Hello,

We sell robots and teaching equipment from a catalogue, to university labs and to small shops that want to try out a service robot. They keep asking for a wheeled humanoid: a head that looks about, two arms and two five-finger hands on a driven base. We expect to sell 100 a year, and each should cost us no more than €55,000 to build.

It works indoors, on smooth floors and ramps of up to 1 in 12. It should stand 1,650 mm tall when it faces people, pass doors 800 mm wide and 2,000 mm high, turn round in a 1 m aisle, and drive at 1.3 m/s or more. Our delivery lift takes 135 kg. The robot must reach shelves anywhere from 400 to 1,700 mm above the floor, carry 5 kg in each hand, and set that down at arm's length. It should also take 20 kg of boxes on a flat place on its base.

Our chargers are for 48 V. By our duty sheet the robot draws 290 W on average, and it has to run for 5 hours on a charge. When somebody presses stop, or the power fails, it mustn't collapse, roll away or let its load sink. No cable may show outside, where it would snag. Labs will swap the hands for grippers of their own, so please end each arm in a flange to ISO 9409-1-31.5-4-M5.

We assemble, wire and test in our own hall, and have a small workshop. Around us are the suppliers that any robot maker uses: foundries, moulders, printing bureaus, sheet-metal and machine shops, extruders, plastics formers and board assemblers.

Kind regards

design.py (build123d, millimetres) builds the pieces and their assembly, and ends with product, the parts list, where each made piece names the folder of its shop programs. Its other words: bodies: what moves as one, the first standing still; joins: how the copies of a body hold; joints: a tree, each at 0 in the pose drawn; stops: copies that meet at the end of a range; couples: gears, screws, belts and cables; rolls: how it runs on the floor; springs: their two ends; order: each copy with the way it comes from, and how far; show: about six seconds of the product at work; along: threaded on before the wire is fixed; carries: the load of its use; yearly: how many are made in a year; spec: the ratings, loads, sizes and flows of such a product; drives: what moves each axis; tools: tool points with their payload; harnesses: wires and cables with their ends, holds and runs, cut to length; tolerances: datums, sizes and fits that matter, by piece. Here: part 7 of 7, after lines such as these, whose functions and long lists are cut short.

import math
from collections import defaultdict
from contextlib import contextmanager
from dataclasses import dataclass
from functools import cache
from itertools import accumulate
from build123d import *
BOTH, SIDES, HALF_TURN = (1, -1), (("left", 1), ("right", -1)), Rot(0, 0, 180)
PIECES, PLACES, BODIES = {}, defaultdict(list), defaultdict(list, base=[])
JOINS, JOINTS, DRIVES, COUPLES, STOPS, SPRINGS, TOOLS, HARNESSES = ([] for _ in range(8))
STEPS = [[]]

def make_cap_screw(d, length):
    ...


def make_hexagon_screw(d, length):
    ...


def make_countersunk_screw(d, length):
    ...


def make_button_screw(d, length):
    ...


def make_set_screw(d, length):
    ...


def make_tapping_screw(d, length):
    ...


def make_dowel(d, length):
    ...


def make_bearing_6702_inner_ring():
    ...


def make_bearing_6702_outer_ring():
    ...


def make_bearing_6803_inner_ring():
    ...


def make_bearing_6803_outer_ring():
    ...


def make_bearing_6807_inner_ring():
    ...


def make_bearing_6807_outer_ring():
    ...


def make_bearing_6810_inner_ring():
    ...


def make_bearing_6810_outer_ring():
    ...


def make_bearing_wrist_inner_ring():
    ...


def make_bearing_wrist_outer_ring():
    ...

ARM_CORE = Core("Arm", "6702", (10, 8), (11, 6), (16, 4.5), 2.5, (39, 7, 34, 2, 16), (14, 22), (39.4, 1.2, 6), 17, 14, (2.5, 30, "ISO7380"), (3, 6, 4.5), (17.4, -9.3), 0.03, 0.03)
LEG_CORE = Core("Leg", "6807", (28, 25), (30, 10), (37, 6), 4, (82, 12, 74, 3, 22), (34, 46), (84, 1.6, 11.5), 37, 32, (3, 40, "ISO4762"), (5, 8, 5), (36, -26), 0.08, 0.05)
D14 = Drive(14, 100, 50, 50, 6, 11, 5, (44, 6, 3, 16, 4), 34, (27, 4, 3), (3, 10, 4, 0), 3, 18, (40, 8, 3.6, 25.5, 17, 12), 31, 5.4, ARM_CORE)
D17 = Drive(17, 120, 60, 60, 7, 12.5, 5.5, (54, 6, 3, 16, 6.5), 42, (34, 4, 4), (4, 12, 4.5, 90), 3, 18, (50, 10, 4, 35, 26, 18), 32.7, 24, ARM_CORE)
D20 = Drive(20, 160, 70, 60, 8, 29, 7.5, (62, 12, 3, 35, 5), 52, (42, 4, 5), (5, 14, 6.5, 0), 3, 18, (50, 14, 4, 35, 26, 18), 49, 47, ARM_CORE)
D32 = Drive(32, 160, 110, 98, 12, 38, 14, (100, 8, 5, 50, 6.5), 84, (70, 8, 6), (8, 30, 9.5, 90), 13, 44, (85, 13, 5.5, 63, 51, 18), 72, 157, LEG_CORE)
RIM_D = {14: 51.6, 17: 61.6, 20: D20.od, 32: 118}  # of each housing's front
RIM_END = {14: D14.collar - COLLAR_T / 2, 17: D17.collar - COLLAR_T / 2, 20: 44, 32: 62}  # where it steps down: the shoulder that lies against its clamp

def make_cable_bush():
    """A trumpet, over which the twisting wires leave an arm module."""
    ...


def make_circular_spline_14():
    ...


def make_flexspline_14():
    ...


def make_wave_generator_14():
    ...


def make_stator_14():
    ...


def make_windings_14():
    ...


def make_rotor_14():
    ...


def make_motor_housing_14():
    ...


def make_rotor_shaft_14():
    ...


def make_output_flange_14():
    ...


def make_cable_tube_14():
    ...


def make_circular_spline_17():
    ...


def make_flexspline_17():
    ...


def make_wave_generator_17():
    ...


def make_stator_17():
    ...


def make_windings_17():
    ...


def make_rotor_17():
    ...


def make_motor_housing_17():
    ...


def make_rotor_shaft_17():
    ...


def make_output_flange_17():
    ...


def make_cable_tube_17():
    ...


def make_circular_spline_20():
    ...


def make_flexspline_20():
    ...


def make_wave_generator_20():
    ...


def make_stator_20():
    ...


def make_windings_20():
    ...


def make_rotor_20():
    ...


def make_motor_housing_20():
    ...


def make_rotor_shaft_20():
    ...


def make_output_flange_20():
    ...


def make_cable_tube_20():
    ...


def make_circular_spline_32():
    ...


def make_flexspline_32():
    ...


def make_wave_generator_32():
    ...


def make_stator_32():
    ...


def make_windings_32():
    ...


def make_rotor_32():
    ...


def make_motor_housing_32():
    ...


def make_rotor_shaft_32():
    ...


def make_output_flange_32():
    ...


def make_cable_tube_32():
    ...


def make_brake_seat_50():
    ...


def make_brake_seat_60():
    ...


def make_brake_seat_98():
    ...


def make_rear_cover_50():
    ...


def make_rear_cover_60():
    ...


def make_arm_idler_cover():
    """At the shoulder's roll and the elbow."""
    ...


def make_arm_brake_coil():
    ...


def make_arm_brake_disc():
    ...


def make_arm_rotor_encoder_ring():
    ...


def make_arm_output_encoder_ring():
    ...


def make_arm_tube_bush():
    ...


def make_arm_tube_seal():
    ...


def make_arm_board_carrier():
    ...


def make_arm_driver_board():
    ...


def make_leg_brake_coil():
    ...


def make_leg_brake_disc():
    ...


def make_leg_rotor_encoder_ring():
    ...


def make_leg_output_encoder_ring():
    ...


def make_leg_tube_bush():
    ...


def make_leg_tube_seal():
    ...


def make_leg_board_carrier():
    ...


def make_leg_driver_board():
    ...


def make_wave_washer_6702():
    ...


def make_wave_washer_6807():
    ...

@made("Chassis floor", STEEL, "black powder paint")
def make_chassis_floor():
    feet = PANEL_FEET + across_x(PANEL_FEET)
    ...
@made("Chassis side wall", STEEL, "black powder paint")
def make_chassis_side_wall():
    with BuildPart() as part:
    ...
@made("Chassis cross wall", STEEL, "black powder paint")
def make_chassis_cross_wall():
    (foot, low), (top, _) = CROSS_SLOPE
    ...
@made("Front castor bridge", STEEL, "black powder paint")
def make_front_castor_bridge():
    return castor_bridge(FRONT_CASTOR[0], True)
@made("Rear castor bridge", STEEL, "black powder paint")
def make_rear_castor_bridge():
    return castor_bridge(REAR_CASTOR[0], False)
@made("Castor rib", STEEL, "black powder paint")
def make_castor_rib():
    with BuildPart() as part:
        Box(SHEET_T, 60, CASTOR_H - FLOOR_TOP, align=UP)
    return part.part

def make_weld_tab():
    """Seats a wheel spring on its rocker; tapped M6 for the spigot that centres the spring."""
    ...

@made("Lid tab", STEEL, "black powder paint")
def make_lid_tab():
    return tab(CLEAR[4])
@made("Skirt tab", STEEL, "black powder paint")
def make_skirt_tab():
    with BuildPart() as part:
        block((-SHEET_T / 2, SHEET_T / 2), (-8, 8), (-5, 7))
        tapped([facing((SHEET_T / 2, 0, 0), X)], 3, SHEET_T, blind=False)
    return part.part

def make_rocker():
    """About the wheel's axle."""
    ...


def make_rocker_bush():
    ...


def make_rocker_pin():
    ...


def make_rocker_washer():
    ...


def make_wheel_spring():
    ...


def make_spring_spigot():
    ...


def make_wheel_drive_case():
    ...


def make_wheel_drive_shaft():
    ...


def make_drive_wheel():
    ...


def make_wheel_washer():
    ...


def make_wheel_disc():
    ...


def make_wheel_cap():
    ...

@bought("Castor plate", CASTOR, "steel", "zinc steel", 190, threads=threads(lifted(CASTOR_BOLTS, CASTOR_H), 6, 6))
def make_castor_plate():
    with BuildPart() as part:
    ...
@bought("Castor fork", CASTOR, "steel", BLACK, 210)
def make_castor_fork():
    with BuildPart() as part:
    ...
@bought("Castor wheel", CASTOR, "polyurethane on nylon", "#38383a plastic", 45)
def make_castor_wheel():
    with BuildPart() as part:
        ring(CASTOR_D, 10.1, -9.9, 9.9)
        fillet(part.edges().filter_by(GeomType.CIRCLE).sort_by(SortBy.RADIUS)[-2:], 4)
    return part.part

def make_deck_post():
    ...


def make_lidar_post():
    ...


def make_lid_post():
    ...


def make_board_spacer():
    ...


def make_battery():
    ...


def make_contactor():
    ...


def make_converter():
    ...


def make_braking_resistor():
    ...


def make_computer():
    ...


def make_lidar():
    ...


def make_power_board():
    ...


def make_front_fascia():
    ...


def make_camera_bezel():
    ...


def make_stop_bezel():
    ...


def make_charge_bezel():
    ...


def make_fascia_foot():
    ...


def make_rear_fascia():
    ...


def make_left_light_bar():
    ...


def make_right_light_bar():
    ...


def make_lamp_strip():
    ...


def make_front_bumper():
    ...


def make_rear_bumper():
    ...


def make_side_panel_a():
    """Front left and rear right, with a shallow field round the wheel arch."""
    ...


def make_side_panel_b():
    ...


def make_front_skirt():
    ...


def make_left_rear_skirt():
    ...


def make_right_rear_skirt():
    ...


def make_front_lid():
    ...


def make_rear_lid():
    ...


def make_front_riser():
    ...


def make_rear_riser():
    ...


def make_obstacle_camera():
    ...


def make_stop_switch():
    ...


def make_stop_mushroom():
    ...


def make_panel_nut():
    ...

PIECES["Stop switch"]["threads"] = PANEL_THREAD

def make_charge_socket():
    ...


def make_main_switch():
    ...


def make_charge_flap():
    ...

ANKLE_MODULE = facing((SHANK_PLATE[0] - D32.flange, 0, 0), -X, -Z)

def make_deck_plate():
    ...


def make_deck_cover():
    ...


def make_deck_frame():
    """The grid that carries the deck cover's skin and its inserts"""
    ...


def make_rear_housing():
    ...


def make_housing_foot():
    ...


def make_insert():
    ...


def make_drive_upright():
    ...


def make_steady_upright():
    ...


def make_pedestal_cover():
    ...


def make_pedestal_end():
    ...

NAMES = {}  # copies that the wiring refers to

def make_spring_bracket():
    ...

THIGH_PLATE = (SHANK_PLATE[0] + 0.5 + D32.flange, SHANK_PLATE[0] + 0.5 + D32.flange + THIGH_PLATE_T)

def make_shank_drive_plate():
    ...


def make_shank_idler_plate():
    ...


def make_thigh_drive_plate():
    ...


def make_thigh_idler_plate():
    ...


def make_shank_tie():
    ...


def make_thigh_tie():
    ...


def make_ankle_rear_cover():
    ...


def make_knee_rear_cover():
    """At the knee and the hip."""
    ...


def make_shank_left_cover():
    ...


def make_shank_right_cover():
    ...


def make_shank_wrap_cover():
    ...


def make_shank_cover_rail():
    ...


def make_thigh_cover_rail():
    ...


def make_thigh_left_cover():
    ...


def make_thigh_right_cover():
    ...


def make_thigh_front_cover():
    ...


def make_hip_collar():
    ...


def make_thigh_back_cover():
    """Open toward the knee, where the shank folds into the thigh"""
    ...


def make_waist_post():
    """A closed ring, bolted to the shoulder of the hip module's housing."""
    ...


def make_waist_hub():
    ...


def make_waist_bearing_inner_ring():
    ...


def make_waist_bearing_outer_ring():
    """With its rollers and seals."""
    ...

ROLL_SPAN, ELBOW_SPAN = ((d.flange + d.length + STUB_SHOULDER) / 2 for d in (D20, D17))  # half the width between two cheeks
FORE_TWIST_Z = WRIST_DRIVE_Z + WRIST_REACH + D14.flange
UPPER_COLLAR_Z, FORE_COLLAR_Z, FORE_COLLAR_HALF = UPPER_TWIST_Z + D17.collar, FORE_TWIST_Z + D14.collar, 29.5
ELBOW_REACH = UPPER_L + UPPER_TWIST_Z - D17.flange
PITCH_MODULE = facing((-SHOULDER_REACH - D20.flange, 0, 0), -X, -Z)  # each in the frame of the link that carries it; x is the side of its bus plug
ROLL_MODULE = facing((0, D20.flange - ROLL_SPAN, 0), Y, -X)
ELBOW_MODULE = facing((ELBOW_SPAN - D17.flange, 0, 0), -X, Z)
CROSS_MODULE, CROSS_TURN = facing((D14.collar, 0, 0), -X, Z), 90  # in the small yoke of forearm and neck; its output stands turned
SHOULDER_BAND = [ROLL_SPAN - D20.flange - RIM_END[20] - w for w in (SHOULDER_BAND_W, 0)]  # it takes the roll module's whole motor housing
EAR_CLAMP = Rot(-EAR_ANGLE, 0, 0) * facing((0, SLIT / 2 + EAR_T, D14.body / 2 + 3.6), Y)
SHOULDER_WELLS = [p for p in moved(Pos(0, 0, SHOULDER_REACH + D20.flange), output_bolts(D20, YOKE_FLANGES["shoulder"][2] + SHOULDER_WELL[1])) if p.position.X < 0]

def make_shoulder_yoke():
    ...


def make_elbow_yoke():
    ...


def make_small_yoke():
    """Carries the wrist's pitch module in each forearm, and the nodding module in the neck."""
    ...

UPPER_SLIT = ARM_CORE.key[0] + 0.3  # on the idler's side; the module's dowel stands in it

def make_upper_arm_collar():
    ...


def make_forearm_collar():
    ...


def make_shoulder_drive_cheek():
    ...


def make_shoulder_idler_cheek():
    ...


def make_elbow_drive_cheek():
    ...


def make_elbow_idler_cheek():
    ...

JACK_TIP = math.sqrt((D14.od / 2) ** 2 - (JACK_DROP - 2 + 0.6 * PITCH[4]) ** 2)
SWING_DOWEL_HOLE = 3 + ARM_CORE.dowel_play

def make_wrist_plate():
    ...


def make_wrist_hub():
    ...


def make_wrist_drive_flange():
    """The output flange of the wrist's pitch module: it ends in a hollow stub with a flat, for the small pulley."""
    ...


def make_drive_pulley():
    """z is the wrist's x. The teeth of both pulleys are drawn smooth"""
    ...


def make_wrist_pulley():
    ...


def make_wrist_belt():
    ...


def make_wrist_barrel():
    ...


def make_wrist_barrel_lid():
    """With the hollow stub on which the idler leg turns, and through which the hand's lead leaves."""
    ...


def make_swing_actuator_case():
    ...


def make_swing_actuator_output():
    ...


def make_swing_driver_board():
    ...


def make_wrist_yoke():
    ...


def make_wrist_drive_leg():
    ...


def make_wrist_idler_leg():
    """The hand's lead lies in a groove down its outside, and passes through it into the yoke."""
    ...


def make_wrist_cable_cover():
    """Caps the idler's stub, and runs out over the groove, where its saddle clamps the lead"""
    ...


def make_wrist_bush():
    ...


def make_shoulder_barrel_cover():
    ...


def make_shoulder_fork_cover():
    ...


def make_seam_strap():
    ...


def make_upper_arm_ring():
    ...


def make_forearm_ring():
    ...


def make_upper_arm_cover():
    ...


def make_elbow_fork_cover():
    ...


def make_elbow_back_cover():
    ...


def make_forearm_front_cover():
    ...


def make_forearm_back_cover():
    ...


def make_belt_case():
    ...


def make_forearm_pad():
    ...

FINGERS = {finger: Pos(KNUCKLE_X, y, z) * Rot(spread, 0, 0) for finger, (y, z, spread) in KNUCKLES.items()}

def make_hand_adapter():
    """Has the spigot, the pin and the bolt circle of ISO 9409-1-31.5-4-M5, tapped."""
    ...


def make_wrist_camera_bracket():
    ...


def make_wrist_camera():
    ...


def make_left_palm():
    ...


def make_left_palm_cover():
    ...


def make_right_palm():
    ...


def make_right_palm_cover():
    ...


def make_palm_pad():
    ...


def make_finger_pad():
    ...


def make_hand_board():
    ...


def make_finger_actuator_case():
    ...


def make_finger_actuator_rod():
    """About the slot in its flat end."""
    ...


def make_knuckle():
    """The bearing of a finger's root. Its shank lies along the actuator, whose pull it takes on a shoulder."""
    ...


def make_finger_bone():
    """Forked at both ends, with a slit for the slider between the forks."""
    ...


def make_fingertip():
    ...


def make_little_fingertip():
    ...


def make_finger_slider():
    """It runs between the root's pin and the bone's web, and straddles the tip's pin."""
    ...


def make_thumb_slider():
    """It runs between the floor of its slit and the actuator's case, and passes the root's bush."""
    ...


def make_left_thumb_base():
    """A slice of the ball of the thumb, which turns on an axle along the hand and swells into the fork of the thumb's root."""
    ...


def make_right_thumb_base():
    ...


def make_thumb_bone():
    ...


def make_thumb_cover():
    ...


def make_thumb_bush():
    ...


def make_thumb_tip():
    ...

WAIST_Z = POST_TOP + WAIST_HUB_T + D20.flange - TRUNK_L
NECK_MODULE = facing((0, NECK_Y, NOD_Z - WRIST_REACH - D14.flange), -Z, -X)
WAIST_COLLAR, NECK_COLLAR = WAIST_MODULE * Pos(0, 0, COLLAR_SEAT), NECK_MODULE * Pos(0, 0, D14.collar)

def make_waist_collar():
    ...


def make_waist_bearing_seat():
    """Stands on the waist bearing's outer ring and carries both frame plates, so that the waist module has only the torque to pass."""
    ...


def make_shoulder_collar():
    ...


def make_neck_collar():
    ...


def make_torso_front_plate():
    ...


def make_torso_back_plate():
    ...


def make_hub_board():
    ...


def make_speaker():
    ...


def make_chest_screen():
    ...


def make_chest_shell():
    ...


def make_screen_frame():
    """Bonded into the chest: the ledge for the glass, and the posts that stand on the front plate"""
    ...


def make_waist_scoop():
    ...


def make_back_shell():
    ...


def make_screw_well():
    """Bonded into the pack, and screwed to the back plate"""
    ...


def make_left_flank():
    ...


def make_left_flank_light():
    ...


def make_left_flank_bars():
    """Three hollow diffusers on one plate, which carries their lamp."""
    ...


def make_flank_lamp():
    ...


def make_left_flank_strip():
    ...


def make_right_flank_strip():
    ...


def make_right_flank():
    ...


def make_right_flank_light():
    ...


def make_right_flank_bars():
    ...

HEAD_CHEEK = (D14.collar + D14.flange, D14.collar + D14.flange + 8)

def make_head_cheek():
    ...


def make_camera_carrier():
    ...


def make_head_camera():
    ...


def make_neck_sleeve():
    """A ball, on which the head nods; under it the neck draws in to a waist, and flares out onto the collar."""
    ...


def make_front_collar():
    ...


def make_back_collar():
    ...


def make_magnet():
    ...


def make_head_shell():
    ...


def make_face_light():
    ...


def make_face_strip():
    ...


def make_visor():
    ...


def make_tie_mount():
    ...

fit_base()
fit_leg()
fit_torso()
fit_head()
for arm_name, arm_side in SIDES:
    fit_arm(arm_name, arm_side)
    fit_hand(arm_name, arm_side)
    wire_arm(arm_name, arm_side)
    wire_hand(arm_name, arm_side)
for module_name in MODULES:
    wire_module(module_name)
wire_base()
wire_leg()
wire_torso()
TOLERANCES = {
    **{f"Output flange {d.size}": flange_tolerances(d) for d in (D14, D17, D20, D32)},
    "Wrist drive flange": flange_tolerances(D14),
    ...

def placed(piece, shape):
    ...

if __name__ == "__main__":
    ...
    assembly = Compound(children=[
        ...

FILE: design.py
        *placed("Rocker washer", make_rocker_washer()),  # Rocker washer
        *placed("Rocker", make_rocker()),  # Rocker
        *placed("Weld tab", make_weld_tab()),  # Weld tab
        *placed("Spring spigot", make_spring_spigot()),  # Spring spigot
        *placed("Rocker bush", make_rocker_bush()),  # Rocker bush
        *placed("Wheel drive case", make_wheel_drive_case()),  # Wheel drive case
        *placed("Wheel drive shaft", make_wheel_drive_shaft()),  # Wheel drive shaft
        *placed("Cap screw M5x18", make_cap_screw(5, 18)),  # Cap screw M5x18
        *placed("Rocker pin", make_rocker_pin()),  # Rocker pin
        *placed("Countersunk screw M6x20", make_countersunk_screw(6, 20)),  # Countersunk screw M6x20
        *placed("Wheel spring", make_wheel_spring()),  # Wheel spring
        *placed("Spring bracket", make_spring_bracket()),  # Spring bracket
        *placed("Cap screw M5x35", make_cap_screw(5, 35)),  # Cap screw M5x35
        *placed("Drive wheel", make_drive_wheel()),  # Drive wheel
        *placed("Wheel washer", make_wheel_washer()),  # Wheel washer
        *placed("Cap screw M5x14", make_cap_screw(5, 14)),  # Cap screw M5x14
        *placed("Wheel disc", make_wheel_disc()),  # Wheel disc
        *placed("Wheel cap", make_wheel_cap()),  # Wheel cap
        *placed("Button screw M3x8", make_button_screw(3, 8)),  # Button screw M3x8
        *placed("Deck post", make_deck_post()),  # Deck post
        *placed("Countersunk screw M8x20", make_countersunk_screw(8, 20)),  # Countersunk screw M8x20
        *placed("Lid post", make_lid_post()),  # Lid post
        *placed("Cap screw M4x12", make_cap_screw(4, 12)),  # Cap screw M4x12
        *placed("Converter", make_converter()),  # Converter
        *placed("Cap screw M4x8", make_cap_screw(4, 8)),  # Cap screw M4x8
        *placed("Contactor", make_contactor()),  # Contactor
        *placed("Braking resistor", make_braking_resistor()),  # Braking resistor
        *placed("Board spacer", make_board_spacer()),  # Board spacer
        *placed("Power board", make_power_board()),  # Power board
        *placed("Cap screw M3x14", make_cap_screw(3, 14)),  # Cap screw M3x14
        *placed("Deck plate", make_deck_plate()),  # Deck plate
        *placed("Motor housing 32", make_motor_housing_32()),  # Motor housing 32
        *placed("Stator 32", make_stator_32()),  # Stator 32
        *placed("Windings 32", make_windings_32()),  # Windings 32
        *placed("Bearing 6807 inner ring", make_bearing_6807_inner_ring()),  # Bearing 6807 inner ring
        *placed("Bearing 6807 outer ring", make_bearing_6807_outer_ring()),  # Bearing 6807 outer ring
        *placed("Rotor shaft 32", make_rotor_shaft_32()),  # Rotor shaft 32
        *placed("Leg tube bush", make_leg_tube_bush()),  # Leg tube bush
        *placed("Rotor 32", make_rotor_32()),  # Rotor 32
        *placed("Wave washer 6807", make_wave_washer_6807()),  # Wave washer 6807
        *placed("Brake seat 98", make_brake_seat_98()),  # Brake seat 98
        *placed("Leg brake coil", make_leg_brake_coil()),  # Leg brake coil
        *placed("Leg brake disc", make_leg_brake_disc()),  # Leg brake disc
        *placed("Circular spline 32", make_circular_spline_32()),  # Circular spline 32
        *placed("Flexspline 32", make_flexspline_32()),  # Flexspline 32
        *placed("Wave generator 32", make_wave_generator_32()),  # Wave generator 32
        *placed("Cap screw M5x50", make_cap_screw(5, 50)),  # Cap screw M5x50
        *placed("Output flange 32", make_output_flange_32()),  # Output flange 32
        *placed("Cable tube 32", make_cable_tube_32()),  # Cable tube 32
        *placed("Leg tube seal", make_leg_tube_seal()),  # Leg tube seal
        *placed("Dowel 8x30", make_dowel(8, 30)),  # Dowel 8x30
        *placed("Leg rotor encoder ring", make_leg_rotor_encoder_ring()),  # Leg rotor encoder ring
        *placed("Leg output encoder ring", make_leg_output_encoder_ring()),  # Leg output encoder ring
        *placed("Leg board carrier", make_leg_board_carrier()),  # Leg board carrier
        *placed("Leg driver board", make_leg_driver_board()),  # Leg driver board
        *placed("Cap screw M3x22", make_cap_screw(3, 22)),  # Cap screw M3x22
        *placed("Ankle rear cover", make_ankle_rear_cover()),  # Ankle rear cover
        *placed("Cap screw M3x40", make_cap_screw(3, 40)),  # Cap screw M3x40
        *placed("Drive upright", make_drive_upright()),  # Drive upright
        *placed("Countersunk screw M5x20", make_countersunk_screw(5, 20)),  # Countersunk screw M5x20
        *placed("Steady upright", make_steady_upright()),  # Steady upright
        *placed("Cap screw M6x25", make_cap_screw(6, 25)),  # Cap screw M6x25
        *placed("Computer", make_computer()),  # Computer
        *placed("Cap screw M4x10", make_cap_screw(4, 10)),  # Cap screw M4x10
        *placed("Countersunk screw M8x25", make_countersunk_screw(8, 25)),  # Countersunk screw M8x25
        *placed("Pedestal cover", make_pedestal_cover()),  # Pedestal cover
        *placed("Pedestal end", make_pedestal_end()),  # Pedestal end
        *placed("Cap screw M3x8", make_cap_screw(3, 8)),  # Cap screw M3x8
        *placed("Rear housing", make_rear_housing()),  # Rear housing
        *placed("Housing foot", make_housing_foot()),  # Housing foot
        *placed("Insert", make_insert()),  # Insert
        *placed("Main switch", make_main_switch()),  # Main switch
        *placed("Panel nut", make_panel_nut()),  # Panel nut
        *placed("Cap screw M4x18", make_cap_screw(4, 18)),  # Cap screw M4x18
        *placed("Deck frame", make_deck_frame()),  # Deck frame
        *placed("Deck cover", make_deck_cover()),  # Deck cover
        *placed("Battery", make_battery()),  # Battery
        *placed("Cap screw M5x8", make_cap_screw(5, 8)),  # Cap screw M5x8
        *placed("Lidar", make_lidar()),  # Lidar
        *placed("Lidar post", make_lidar_post()),  # Lidar post
        *placed("Cap screw M5x10", make_cap_screw(5, 10)),  # Cap screw M5x10
        *placed("Front lid", make_front_lid()),  # Front lid
        *placed("Front riser", make_front_riser()),  # Front riser
        *placed("Rear lid", make_rear_lid()),  # Rear lid
        *placed("Rear riser", make_rear_riser()),  # Rear riser
        *placed("Button screw M4x8", make_button_screw(4, 8)),  # Button screw M4x8
        *placed("Front fascia", make_front_fascia()),  # Front fascia
        *placed("Front bumper", make_front_bumper()),  # Front bumper
        *placed("Camera bezel", make_camera_bezel()),  # Camera bezel
        *placed("Stop bezel", make_stop_bezel()),  # Stop bezel
        *placed("Charge bezel", make_charge_bezel()),  # Charge bezel
        *placed("Fascia foot", make_fascia_foot()),  # Fascia foot
        *placed("Left light bar", make_left_light_bar()),  # Left light bar
        *placed("Lamp strip", make_lamp_strip()),  # Lamp strip
        *placed("Right light bar", make_right_light_bar()),  # Right light bar
        *placed("Obstacle camera", make_obstacle_camera()),  # Obstacle camera
        *placed("Stop switch", make_stop_switch()),  # Stop switch
        *placed("Stop mushroom", make_stop_mushroom()),  # Stop mushroom
        *placed("Charge socket", make_charge_socket()),  # Charge socket
        *placed("Charge flap", make_charge_flap()),  # Charge flap
        *placed("Rear fascia", make_rear_fascia()),  # Rear fascia
        *placed("Rear bumper", make_rear_bumper()),  # Rear bumper
        *placed("Side panel A", make_side_panel_a()),  # Side panel A
        *placed("Front skirt", make_front_skirt()),  # Front skirt
        *placed("Side panel B", make_side_panel_b()),  # Side panel B
        *placed("Left rear skirt", make_left_rear_skirt()),  # Left rear skirt
        *placed("Right rear skirt", make_right_rear_skirt()),  # Right rear skirt
        *placed("Tapping screw 4.2x16", make_tapping_screw(4.2, 16)),  # Tapping screw 4.2x16
        *placed("Hexagon screw M4x12", make_hexagon_screw(4, 12)),  # Hexagon screw M4x12
        *placed("Shank drive plate", make_shank_drive_plate()),  # Shank drive plate
        *placed("Countersunk screw M6x30", make_countersunk_screw(6, 30)),  # Countersunk screw M6x30
        *placed("Shank tie", make_shank_tie()),  # Shank tie
        *placed("Knee rear cover", make_knee_rear_cover()),  # Knee rear cover
        *placed("Countersunk screw M5x16", make_countersunk_screw(5, 16)),  # Countersunk screw M5x16
        *placed("Shank wrap cover", make_shank_wrap_cover()),  # Shank wrap cover
        *placed("Shank cover rail", make_shank_cover_rail()),  # Shank cover rail
        *placed("Bearing 6810 inner ring", make_bearing_6810_inner_ring()),  # Bearing 6810 inner ring
        *placed("Bearing 6810 outer ring", make_bearing_6810_outer_ring()),  # Bearing 6810 outer ring
        *placed("Shank idler plate", make_shank_idler_plate()),  # Shank idler plate
        *placed("Shank left cover", make_shank_left_cover()),  # Shank left cover
        *placed("Shank right cover", make_shank_right_cover()),  # Shank right cover
        *placed("Countersunk screw M3x12", make_countersunk_screw(3, 12)),  # Countersunk screw M3x12
        *placed("Thigh drive plate", make_thigh_drive_plate()),  # Thigh drive plate
        *placed("Thigh tie", make_thigh_tie()),  # Thigh tie
        *placed("Dowel 5x8", make_dowel(5, 8)),  # Dowel 5x8
        *placed("Waist post", make_waist_post()),  # Waist post
        *placed("Thigh idler plate", make_thigh_idler_plate()),  # Thigh idler plate
        *placed("Thigh front cover", make_thigh_front_cover()),  # Thigh front cover
        *placed("Thigh cover rail", make_thigh_cover_rail()),  # Thigh cover rail
        *placed("Hip collar", make_hip_collar()),  # Hip collar
        *placed("Cap screw M4x60", make_cap_screw(4, 60)),  # Cap screw M4x60
        *placed("Thigh back cover", make_thigh_back_cover()),  # Thigh back cover
        *placed("Thigh left cover", make_thigh_left_cover()),  # Thigh left cover
        *placed("Thigh right cover", make_thigh_right_cover()),  # Thigh right cover
        *placed("Motor housing 20", make_motor_housing_20()),  # Motor housing 20
        *placed("Dowel 3x6", make_dowel(3, 6)),  # Dowel 3x6
        *placed("Stator 20", make_stator_20()),  # Stator 20
        *placed("Windings 20", make_windings_20()),  # Windings 20
        *placed("Bearing 6702 inner ring", make_bearing_6702_inner_ring()),  # Bearing 6702 inner ring
        *placed("Bearing 6702 outer ring", make_bearing_6702_outer_ring()),  # Bearing 6702 outer ring
        *placed("Rotor shaft 20", make_rotor_shaft_20()),  # Rotor shaft 20
        *placed("Arm tube bush", make_arm_tube_bush()),  # Arm tube bush
        *placed("Rotor 20", make_rotor_20()),  # Rotor 20

        *placed("Wave washer 6702", make_wave_washer_6702()),  # Wave washer 6702
        *placed("Brake seat 60", make_brake_seat_60()),  # Brake seat 60
        *placed("Arm brake coil", make_arm_brake_coil()),  # Arm brake coil
        *placed("Arm brake disc", make_arm_brake_disc()),  # Arm brake disc
        *placed("Circular spline 20", make_circular_spline_20()),  # Circular spline 20
        *placed("Flexspline 20", make_flexspline_20()),  # Flexspline 20
        *placed("Wave generator 20", make_wave_generator_20()),  # Wave generator 20
        *placed("Cap screw M3x35", make_cap_screw(3, 35)),  # Cap screw M3x35
        *placed("Output flange 20", make_output_flange_20()),  # Output flange 20
        *placed("Cable tube 20", make_cable_tube_20()),  # Cable tube 20
        *placed("Arm tube seal", make_arm_tube_seal()),  # Arm tube seal
        *placed("Cable bush", make_cable_bush()),  # Cable bush
        *placed("Dowel 5x14", make_dowel(5, 14)),  # Dowel 5x14
        *placed("Arm rotor encoder ring", make_arm_rotor_encoder_ring()),  # Arm rotor encoder ring
        *placed("Arm output encoder ring", make_arm_output_encoder_ring()),  # Arm output encoder ring
        *placed("Arm board carrier", make_arm_board_carrier()),  # Arm board carrier
        *placed("Arm driver board", make_arm_driver_board()),  # Arm driver board
        *placed("Cap screw M2x16", make_cap_screw(2, 16)),  # Cap screw M2x16
        *placed("Rear cover 60", make_rear_cover_60()),  # Rear cover 60
        *placed("Button screw M2.5x30", make_button_screw(2.5, 30)),  # Button screw M2.5x30
        *placed("Waist collar", make_waist_collar()),  # Waist collar
        *placed("Cap screw M5x25", make_cap_screw(5, 25)),  # Cap screw M5x25
        *placed("Waist bearing seat", make_waist_bearing_seat()),  # Waist bearing seat
        *placed("Waist bearing inner ring", make_waist_bearing_inner_ring()),  # Waist bearing inner ring
        *placed("Waist bearing outer ring", make_waist_bearing_outer_ring()),  # Waist bearing outer ring
        *placed("Waist hub", make_waist_hub()),  # Waist hub
        *placed("Countersunk screw M5x30", make_countersunk_screw(5, 30)),  # Countersunk screw M5x30
        *placed("Countersunk screw M6x16", make_countersunk_screw(6, 16)),  # Countersunk screw M6x16
        *placed("Torso back plate", make_torso_back_plate()),  # Torso back plate
        *placed("Hub board", make_hub_board()),  # Hub board
        *placed("Cap screw M3x16", make_cap_screw(3, 16)),  # Cap screw M3x16
        *placed("Shoulder collar", make_shoulder_collar()),  # Shoulder collar
        *placed("Motor housing 14", make_motor_housing_14()),  # Motor housing 14
        *placed("Stator 14", make_stator_14()),  # Stator 14
        *placed("Windings 14", make_windings_14()),  # Windings 14
        *placed("Rotor shaft 14", make_rotor_shaft_14()),  # Rotor shaft 14
        *placed("Rotor 14", make_rotor_14()),  # Rotor 14
        *placed("Brake seat 50", make_brake_seat_50()),  # Brake seat 50
        *placed("Circular spline 14", make_circular_spline_14()),  # Circular spline 14
        *placed("Flexspline 14", make_flexspline_14()),  # Flexspline 14
        *placed("Wave generator 14", make_wave_generator_14()),  # Wave generator 14
        *placed("Output flange 14", make_output_flange_14()),  # Output flange 14
        *placed("Cable tube 14", make_cable_tube_14()),  # Cable tube 14
        *placed("Dowel 3x10", make_dowel(3, 10)),  # Dowel 3x10
        *placed("Rear cover 50", make_rear_cover_50()),  # Rear cover 50
        *placed("Neck collar", make_neck_collar()),  # Neck collar
        *placed("Cap screw M4x25", make_cap_screw(4, 25)),  # Cap screw M4x25
        *placed("Button screw M5x12", make_button_screw(5, 12)),  # Button screw M5x12
        *placed("Torso front plate", make_torso_front_plate()),  # Torso front plate
        *placed("Speaker", make_speaker()),  # Speaker
        *placed("Small yoke", make_small_yoke()),  # Small yoke
        *placed("Head cheek", make_head_cheek()),  # Head cheek
        *placed("Countersunk screw M3x16", make_countersunk_screw(3, 16)),  # Countersunk screw M3x16
        *placed("Chest shell", make_chest_shell()),  # Chest shell
        *placed("Front collar", make_front_collar()),  # Front collar
        *placed("Waist scoop", make_waist_scoop()),  # Waist scoop
        *placed("Screen frame", make_screen_frame()),  # Screen frame
        *placed("Chest screen", make_chest_screen()),  # Chest screen
        *placed("Back shell", make_back_shell()),  # Back shell
        *placed("Back collar", make_back_collar()),  # Back collar
        *placed("Screw well", make_screw_well()),  # Screw well
        *placed("Left flank", make_left_flank()),  # Left flank
        *placed("Left flank light", make_left_flank_light()),  # Left flank light
        *placed("Left flank strip", make_left_flank_strip()),  # Left flank strip
        *placed("Left flank bars", make_left_flank_bars()),  # Left flank bars
        *placed("Flank lamp", make_flank_lamp()),  # Flank lamp
        *placed("Right flank", make_right_flank()),  # Right flank
        *placed("Right flank light", make_right_flank_light()),  # Right flank light
        *placed("Right flank strip", make_right_flank_strip()),  # Right flank strip
        *placed("Right flank bars", make_right_flank_bars()),  # Right flank bars
        *placed("Neck sleeve", make_neck_sleeve()),  # Neck sleeve
        *placed("Head shell", make_head_shell()),  # Head shell
        *placed("Magnet", make_magnet()),  # Magnet
        *placed("Camera carrier", make_camera_carrier()),  # Camera carrier
        *placed("Head camera", make_head_camera()),  # Head camera
        *placed("Face light", make_face_light()),  # Face light
        *placed("Face strip", make_face_strip()),  # Face strip
        *placed("Visor", make_visor()),  # Visor
        *placed("Shoulder yoke", make_shoulder_yoke()),  # Shoulder yoke
        *placed("Cap screw M5x16", make_cap_screw(5, 16)),  # Cap screw M5x16
        *placed("Arm idler cover", make_arm_idler_cover()),  # Arm idler cover
        *placed("Bearing 6803 inner ring", make_bearing_6803_inner_ring()),  # Bearing 6803 inner ring
        *placed("Bearing 6803 outer ring", make_bearing_6803_outer_ring()),  # Bearing 6803 outer ring
        *placed("Button screw M4x16", make_button_screw(4, 16)),  # Button screw M4x16
        *placed("Shoulder barrel cover", make_shoulder_barrel_cover()),  # Shoulder barrel cover
        *placed("Shoulder drive cheek", make_shoulder_drive_cheek()),  # Shoulder drive cheek
        *placed("Countersunk screw M5x14", make_countersunk_screw(5, 14)),  # Countersunk screw M5x14
        *placed("Motor housing 17", make_motor_housing_17()),  # Motor housing 17
        *placed("Stator 17", make_stator_17()),  # Stator 17
        *placed("Windings 17", make_windings_17()),  # Windings 17
        *placed("Rotor shaft 17", make_rotor_shaft_17()),  # Rotor shaft 17
        *placed("Rotor 17", make_rotor_17()),  # Rotor 17
        *placed("Circular spline 17", make_circular_spline_17()),  # Circular spline 17
        *placed("Flexspline 17", make_flexspline_17()),  # Flexspline 17
        *placed("Wave generator 17", make_wave_generator_17()),  # Wave generator 17
        *placed("Output flange 17", make_output_flange_17()),  # Output flange 17
        *placed("Cable tube 17", make_cable_tube_17()),  # Cable tube 17
        *placed("Dowel 4x12", make_dowel(4, 12)),  # Dowel 4x12
        *placed("Upper arm collar", make_upper_arm_collar()),  # Upper arm collar
        *placed("Shoulder idler cheek", make_shoulder_idler_cheek()),  # Shoulder idler cheek
        *placed("Countersunk screw M4x10", make_countersunk_screw(4, 10)),  # Countersunk screw M4x10
        *placed("Elbow yoke", make_elbow_yoke()),  # Elbow yoke
        *placed("Cap screw M4x14", make_cap_screw(4, 14)),  # Cap screw M4x14
        *placed("Shoulder fork cover", make_shoulder_fork_cover()),  # Shoulder fork cover
        *placed("Seam strap", make_seam_strap()),  # Seam strap
        *placed("Cap screw M3x6", make_cap_screw(3, 6)),  # Cap screw M3x6
        *placed("Upper arm ring", make_upper_arm_ring()),  # Upper arm ring
        *placed("Button screw M4x30", make_button_screw(4, 30)),  # Button screw M4x30
        *placed("Upper arm cover", make_upper_arm_cover()),  # Upper arm cover
        *placed("Elbow drive cheek", make_elbow_drive_cheek()),  # Elbow drive cheek
        *placed("Countersunk screw M4x14", make_countersunk_screw(4, 14)),  # Countersunk screw M4x14
        *placed("Forearm collar", make_forearm_collar()),  # Forearm collar
        *placed("Elbow idler cheek", make_elbow_idler_cheek()),  # Elbow idler cheek
        *placed("Countersunk screw M3x10", make_countersunk_screw(3, 10)),  # Countersunk screw M3x10
        *placed("Elbow fork cover", make_elbow_fork_cover()),  # Elbow fork cover
        *placed("Countersunk screw M3x8", make_countersunk_screw(3, 8)),  # Countersunk screw M3x8
        *placed("Forearm ring", make_forearm_ring()),  # Forearm ring
        *placed("Elbow back cover", make_elbow_back_cover()),  # Elbow back cover
        *placed("Wrist drive flange", make_wrist_drive_flange()),  # Wrist drive flange
        *placed("Wrist plate", make_wrist_plate()),  # Wrist plate
        *placed("Bearing wrist inner ring", make_bearing_wrist_inner_ring()),  # Bearing wrist inner ring
        *placed("Bearing wrist outer ring", make_bearing_wrist_outer_ring()),  # Bearing wrist outer ring
        *placed("Wrist hub", make_wrist_hub()),  # Wrist hub
        *placed("Wrist barrel", make_wrist_barrel()),  # Wrist barrel
        *placed("Swing actuator case", make_swing_actuator_case()),  # Swing actuator case
        *placed("Swing actuator output", make_swing_actuator_output()),  # Swing actuator output
        *placed("Set screw M4x6", make_set_screw(4, 6)),  # Set screw M4x6
        *placed("Swing driver board", make_swing_driver_board()),  # Swing driver board
        *placed("Cap screw M2x5", make_cap_screw(2, 5)),  # Cap screw M2x5
        *placed("Wrist barrel lid", make_wrist_barrel_lid()),  # Wrist barrel lid
        *placed("Wrist pulley", make_wrist_pulley()),  # Wrist pulley
        *placed("Cap screw M3x20", make_cap_screw(3, 20)),  # Cap screw M3x20
        *placed("Drive pulley", make_drive_pulley()),  # Drive pulley
        *placed("Wrist belt", make_wrist_belt()),  # Wrist belt
        *placed("Forearm front cover", make_forearm_front_cover()),  # Forearm front cover
        *placed("Forearm back cover", make_forearm_back_cover()),  # Forearm back cover
        *placed("Belt case", make_belt_case()),  # Belt case
        *placed("Forearm pad", make_forearm_pad()),  # Forearm pad
        *placed("Tapping screw 2.9x19", make_tapping_screw(2.9, 19)),  # Tapping screw 2.9x19

        *placed("Wrist drive leg", make_wrist_drive_leg()),  # Wrist drive leg
        *placed("Cap screw M3x12", make_cap_screw(3, 12)),  # Cap screw M3x12
        *placed("Wrist idler leg", make_wrist_idler_leg()),  # Wrist idler leg
        *placed("Wrist bush", make_wrist_bush()),  # Wrist bush
        *placed("Left palm", make_left_palm()),  # Left palm
        *placed("Hand board", make_hand_board()),  # Hand board
        *placed("Tapping screw 2.2x4.5", make_tapping_screw(2.2, 4.5)),  # Tapping screw 2.2x4.5
        *placed("Knuckle", make_knuckle()),  # Knuckle
        *placed("Finger actuator case", make_finger_actuator_case()),  # Finger actuator case
        *placed("Finger actuator rod", make_finger_actuator_rod()),  # Finger actuator rod
        *placed("Fingertip", make_fingertip()),  # Fingertip
        *placed("Finger slider", make_finger_slider()),  # Finger slider
        *placed("Finger bone", make_finger_bone()),  # Finger bone
        *placed("Dowel 3x12", make_dowel(3, 12)),  # Dowel 3x12
        *placed("Finger pad", make_finger_pad()),  # Finger pad
        *placed("Little fingertip", make_little_fingertip()),  # Little fingertip
        *placed("Thumb bone", make_thumb_bone()),  # Thumb bone
        *placed("Thumb tip", make_thumb_tip()),  # Thumb tip
        *placed("Thumb slider", make_thumb_slider()),  # Thumb slider
        *placed("Dowel 3x14", make_dowel(3, 14)),  # Dowel 3x14
        *placed("Thumb bush", make_thumb_bush()),  # Thumb bush
        *placed("Thumb cover", make_thumb_cover()),  # Thumb cover
        *placed("Left thumb base", make_left_thumb_base()),  # Left thumb base
        *placed("Dowel 3x18", make_dowel(3, 18)),  # Dowel 3x18
        *placed("Dowel 4x40", make_dowel(4, 40)),  # Dowel 4x40
        *placed("Wrist camera bracket", make_wrist_camera_bracket()),  # Wrist camera bracket
        *placed("Wrist camera", make_wrist_camera()),  # Wrist camera
        *placed("Hand adapter", make_hand_adapter()),  # Hand adapter
        *placed("Wrist yoke", make_wrist_yoke()),  # Wrist yoke
        *placed("Countersunk screw M4x12", make_countersunk_screw(4, 12)),  # Countersunk screw M4x12
        *placed("Wrist cable cover", make_wrist_cable_cover()),  # Wrist cable cover
        *placed("Left palm cover", make_left_palm_cover()),  # Left palm cover
        *placed("Palm pad", make_palm_pad()),  # Palm pad
        *placed("Tapping screw 2.2x9.5", make_tapping_screw(2.2, 9.5)),  # Tapping screw 2.2x9.5
        *placed("Tie mount", make_tie_mount()),  # Tie mount
        *placed("Right palm", make_right_palm()),  # Right palm
        *placed("Right thumb base", make_right_thumb_base()),  # Right thumb base
        *placed("Right palm cover", make_right_palm_cover()),  # Right palm cover
    ])


def both_arms(**angles):
    return {f"{name} {joint.replace('_', ' ')}": angle for name, _ in SIDES for joint, angle in angles.items()}


def grip(fingers, thumb, swing):
    """Degrees by which the fingers shut, the thumb opens, and its base swings toward the side of the hand."""
    return both_arms(**{f"{finger}_finger": fingers for finger in FINGERS}, thumb=thumb, thumb_swing=swing)


REST = {"roll": 0, "ankle": 0, "knee": 0, "hip": 0, "waist": 0, "neck turn": 0, "neck nod": 0, **grip(0, 0, 0),
        **both_arms(shoulder_pitch=0, shoulder_roll=0, arm_twist=0, elbow=0, forearm_twist=0, wrist_pitch=0, wrist_swing=0)}
MOVES = [
    (1.2, {**REST, "roll": 300, "neck turn": 35}),
    (1.5, {"ankle": 12, "knee": 22, "hip": 28, "neck turn": 0, "neck nod": 20, **both_arms(shoulder_pitch=50, shoulder_roll=12, arm_twist=-15, elbow=35, wrist_pitch=-20), **grip(0, 45, -15)}),
    (0.6, {**grip(38, 26, -15), **both_arms(wrist_swing=15)}),
    (1.6, {"ankle": -25, "knee": -48, "hip": -23, "waist": 50, "neck turn": 25, "neck nod": 5, **both_arms(shoulder_pitch=30, elbow=70, forearm_twist=70, wrist_pitch=55)}),
    (0.5, grip(0, 45, -15)),
    (1.5, REST),
]

product = {
    "name": "Wheeled humanoid robot",
    "yearly": 100,
    "pieces": PIECES,
    "bodies": BODIES,
    "joins": JOINS,
    "joints": JOINTS,
    "stops": STOPS,
    "couples": COUPLES,
    "springs": SPRINGS,
    "drives": DRIVES,
    "tools": TOOLS,
    "rolls": {"along": [0, -1, 0], "wheels": [*([f"{name} wheel", NAMES[f"{name} wheel"]] for name, _ in SIDES), *([joint, *NAMES[joint]] for joint in NAMES if joint.endswith("castor wheels"))]},
    "harnesses": HARNESSES,
    "tolerances": TOLERANCES,
    "order": STEPS[0],
    "carries": [{"on": ["Deck cover-1"], "newtons": 200}],
    "show": [{"move": pose, "seconds": seconds} for pose, (seconds, _) in zip(accumulate((move for _, move in MOVES), dict.__or__), MOVES)],
    "spec": {"grams": 120000, "size": [None, None, 1650], "volts": 48, "watts": 290, "run_hours": 5},
}
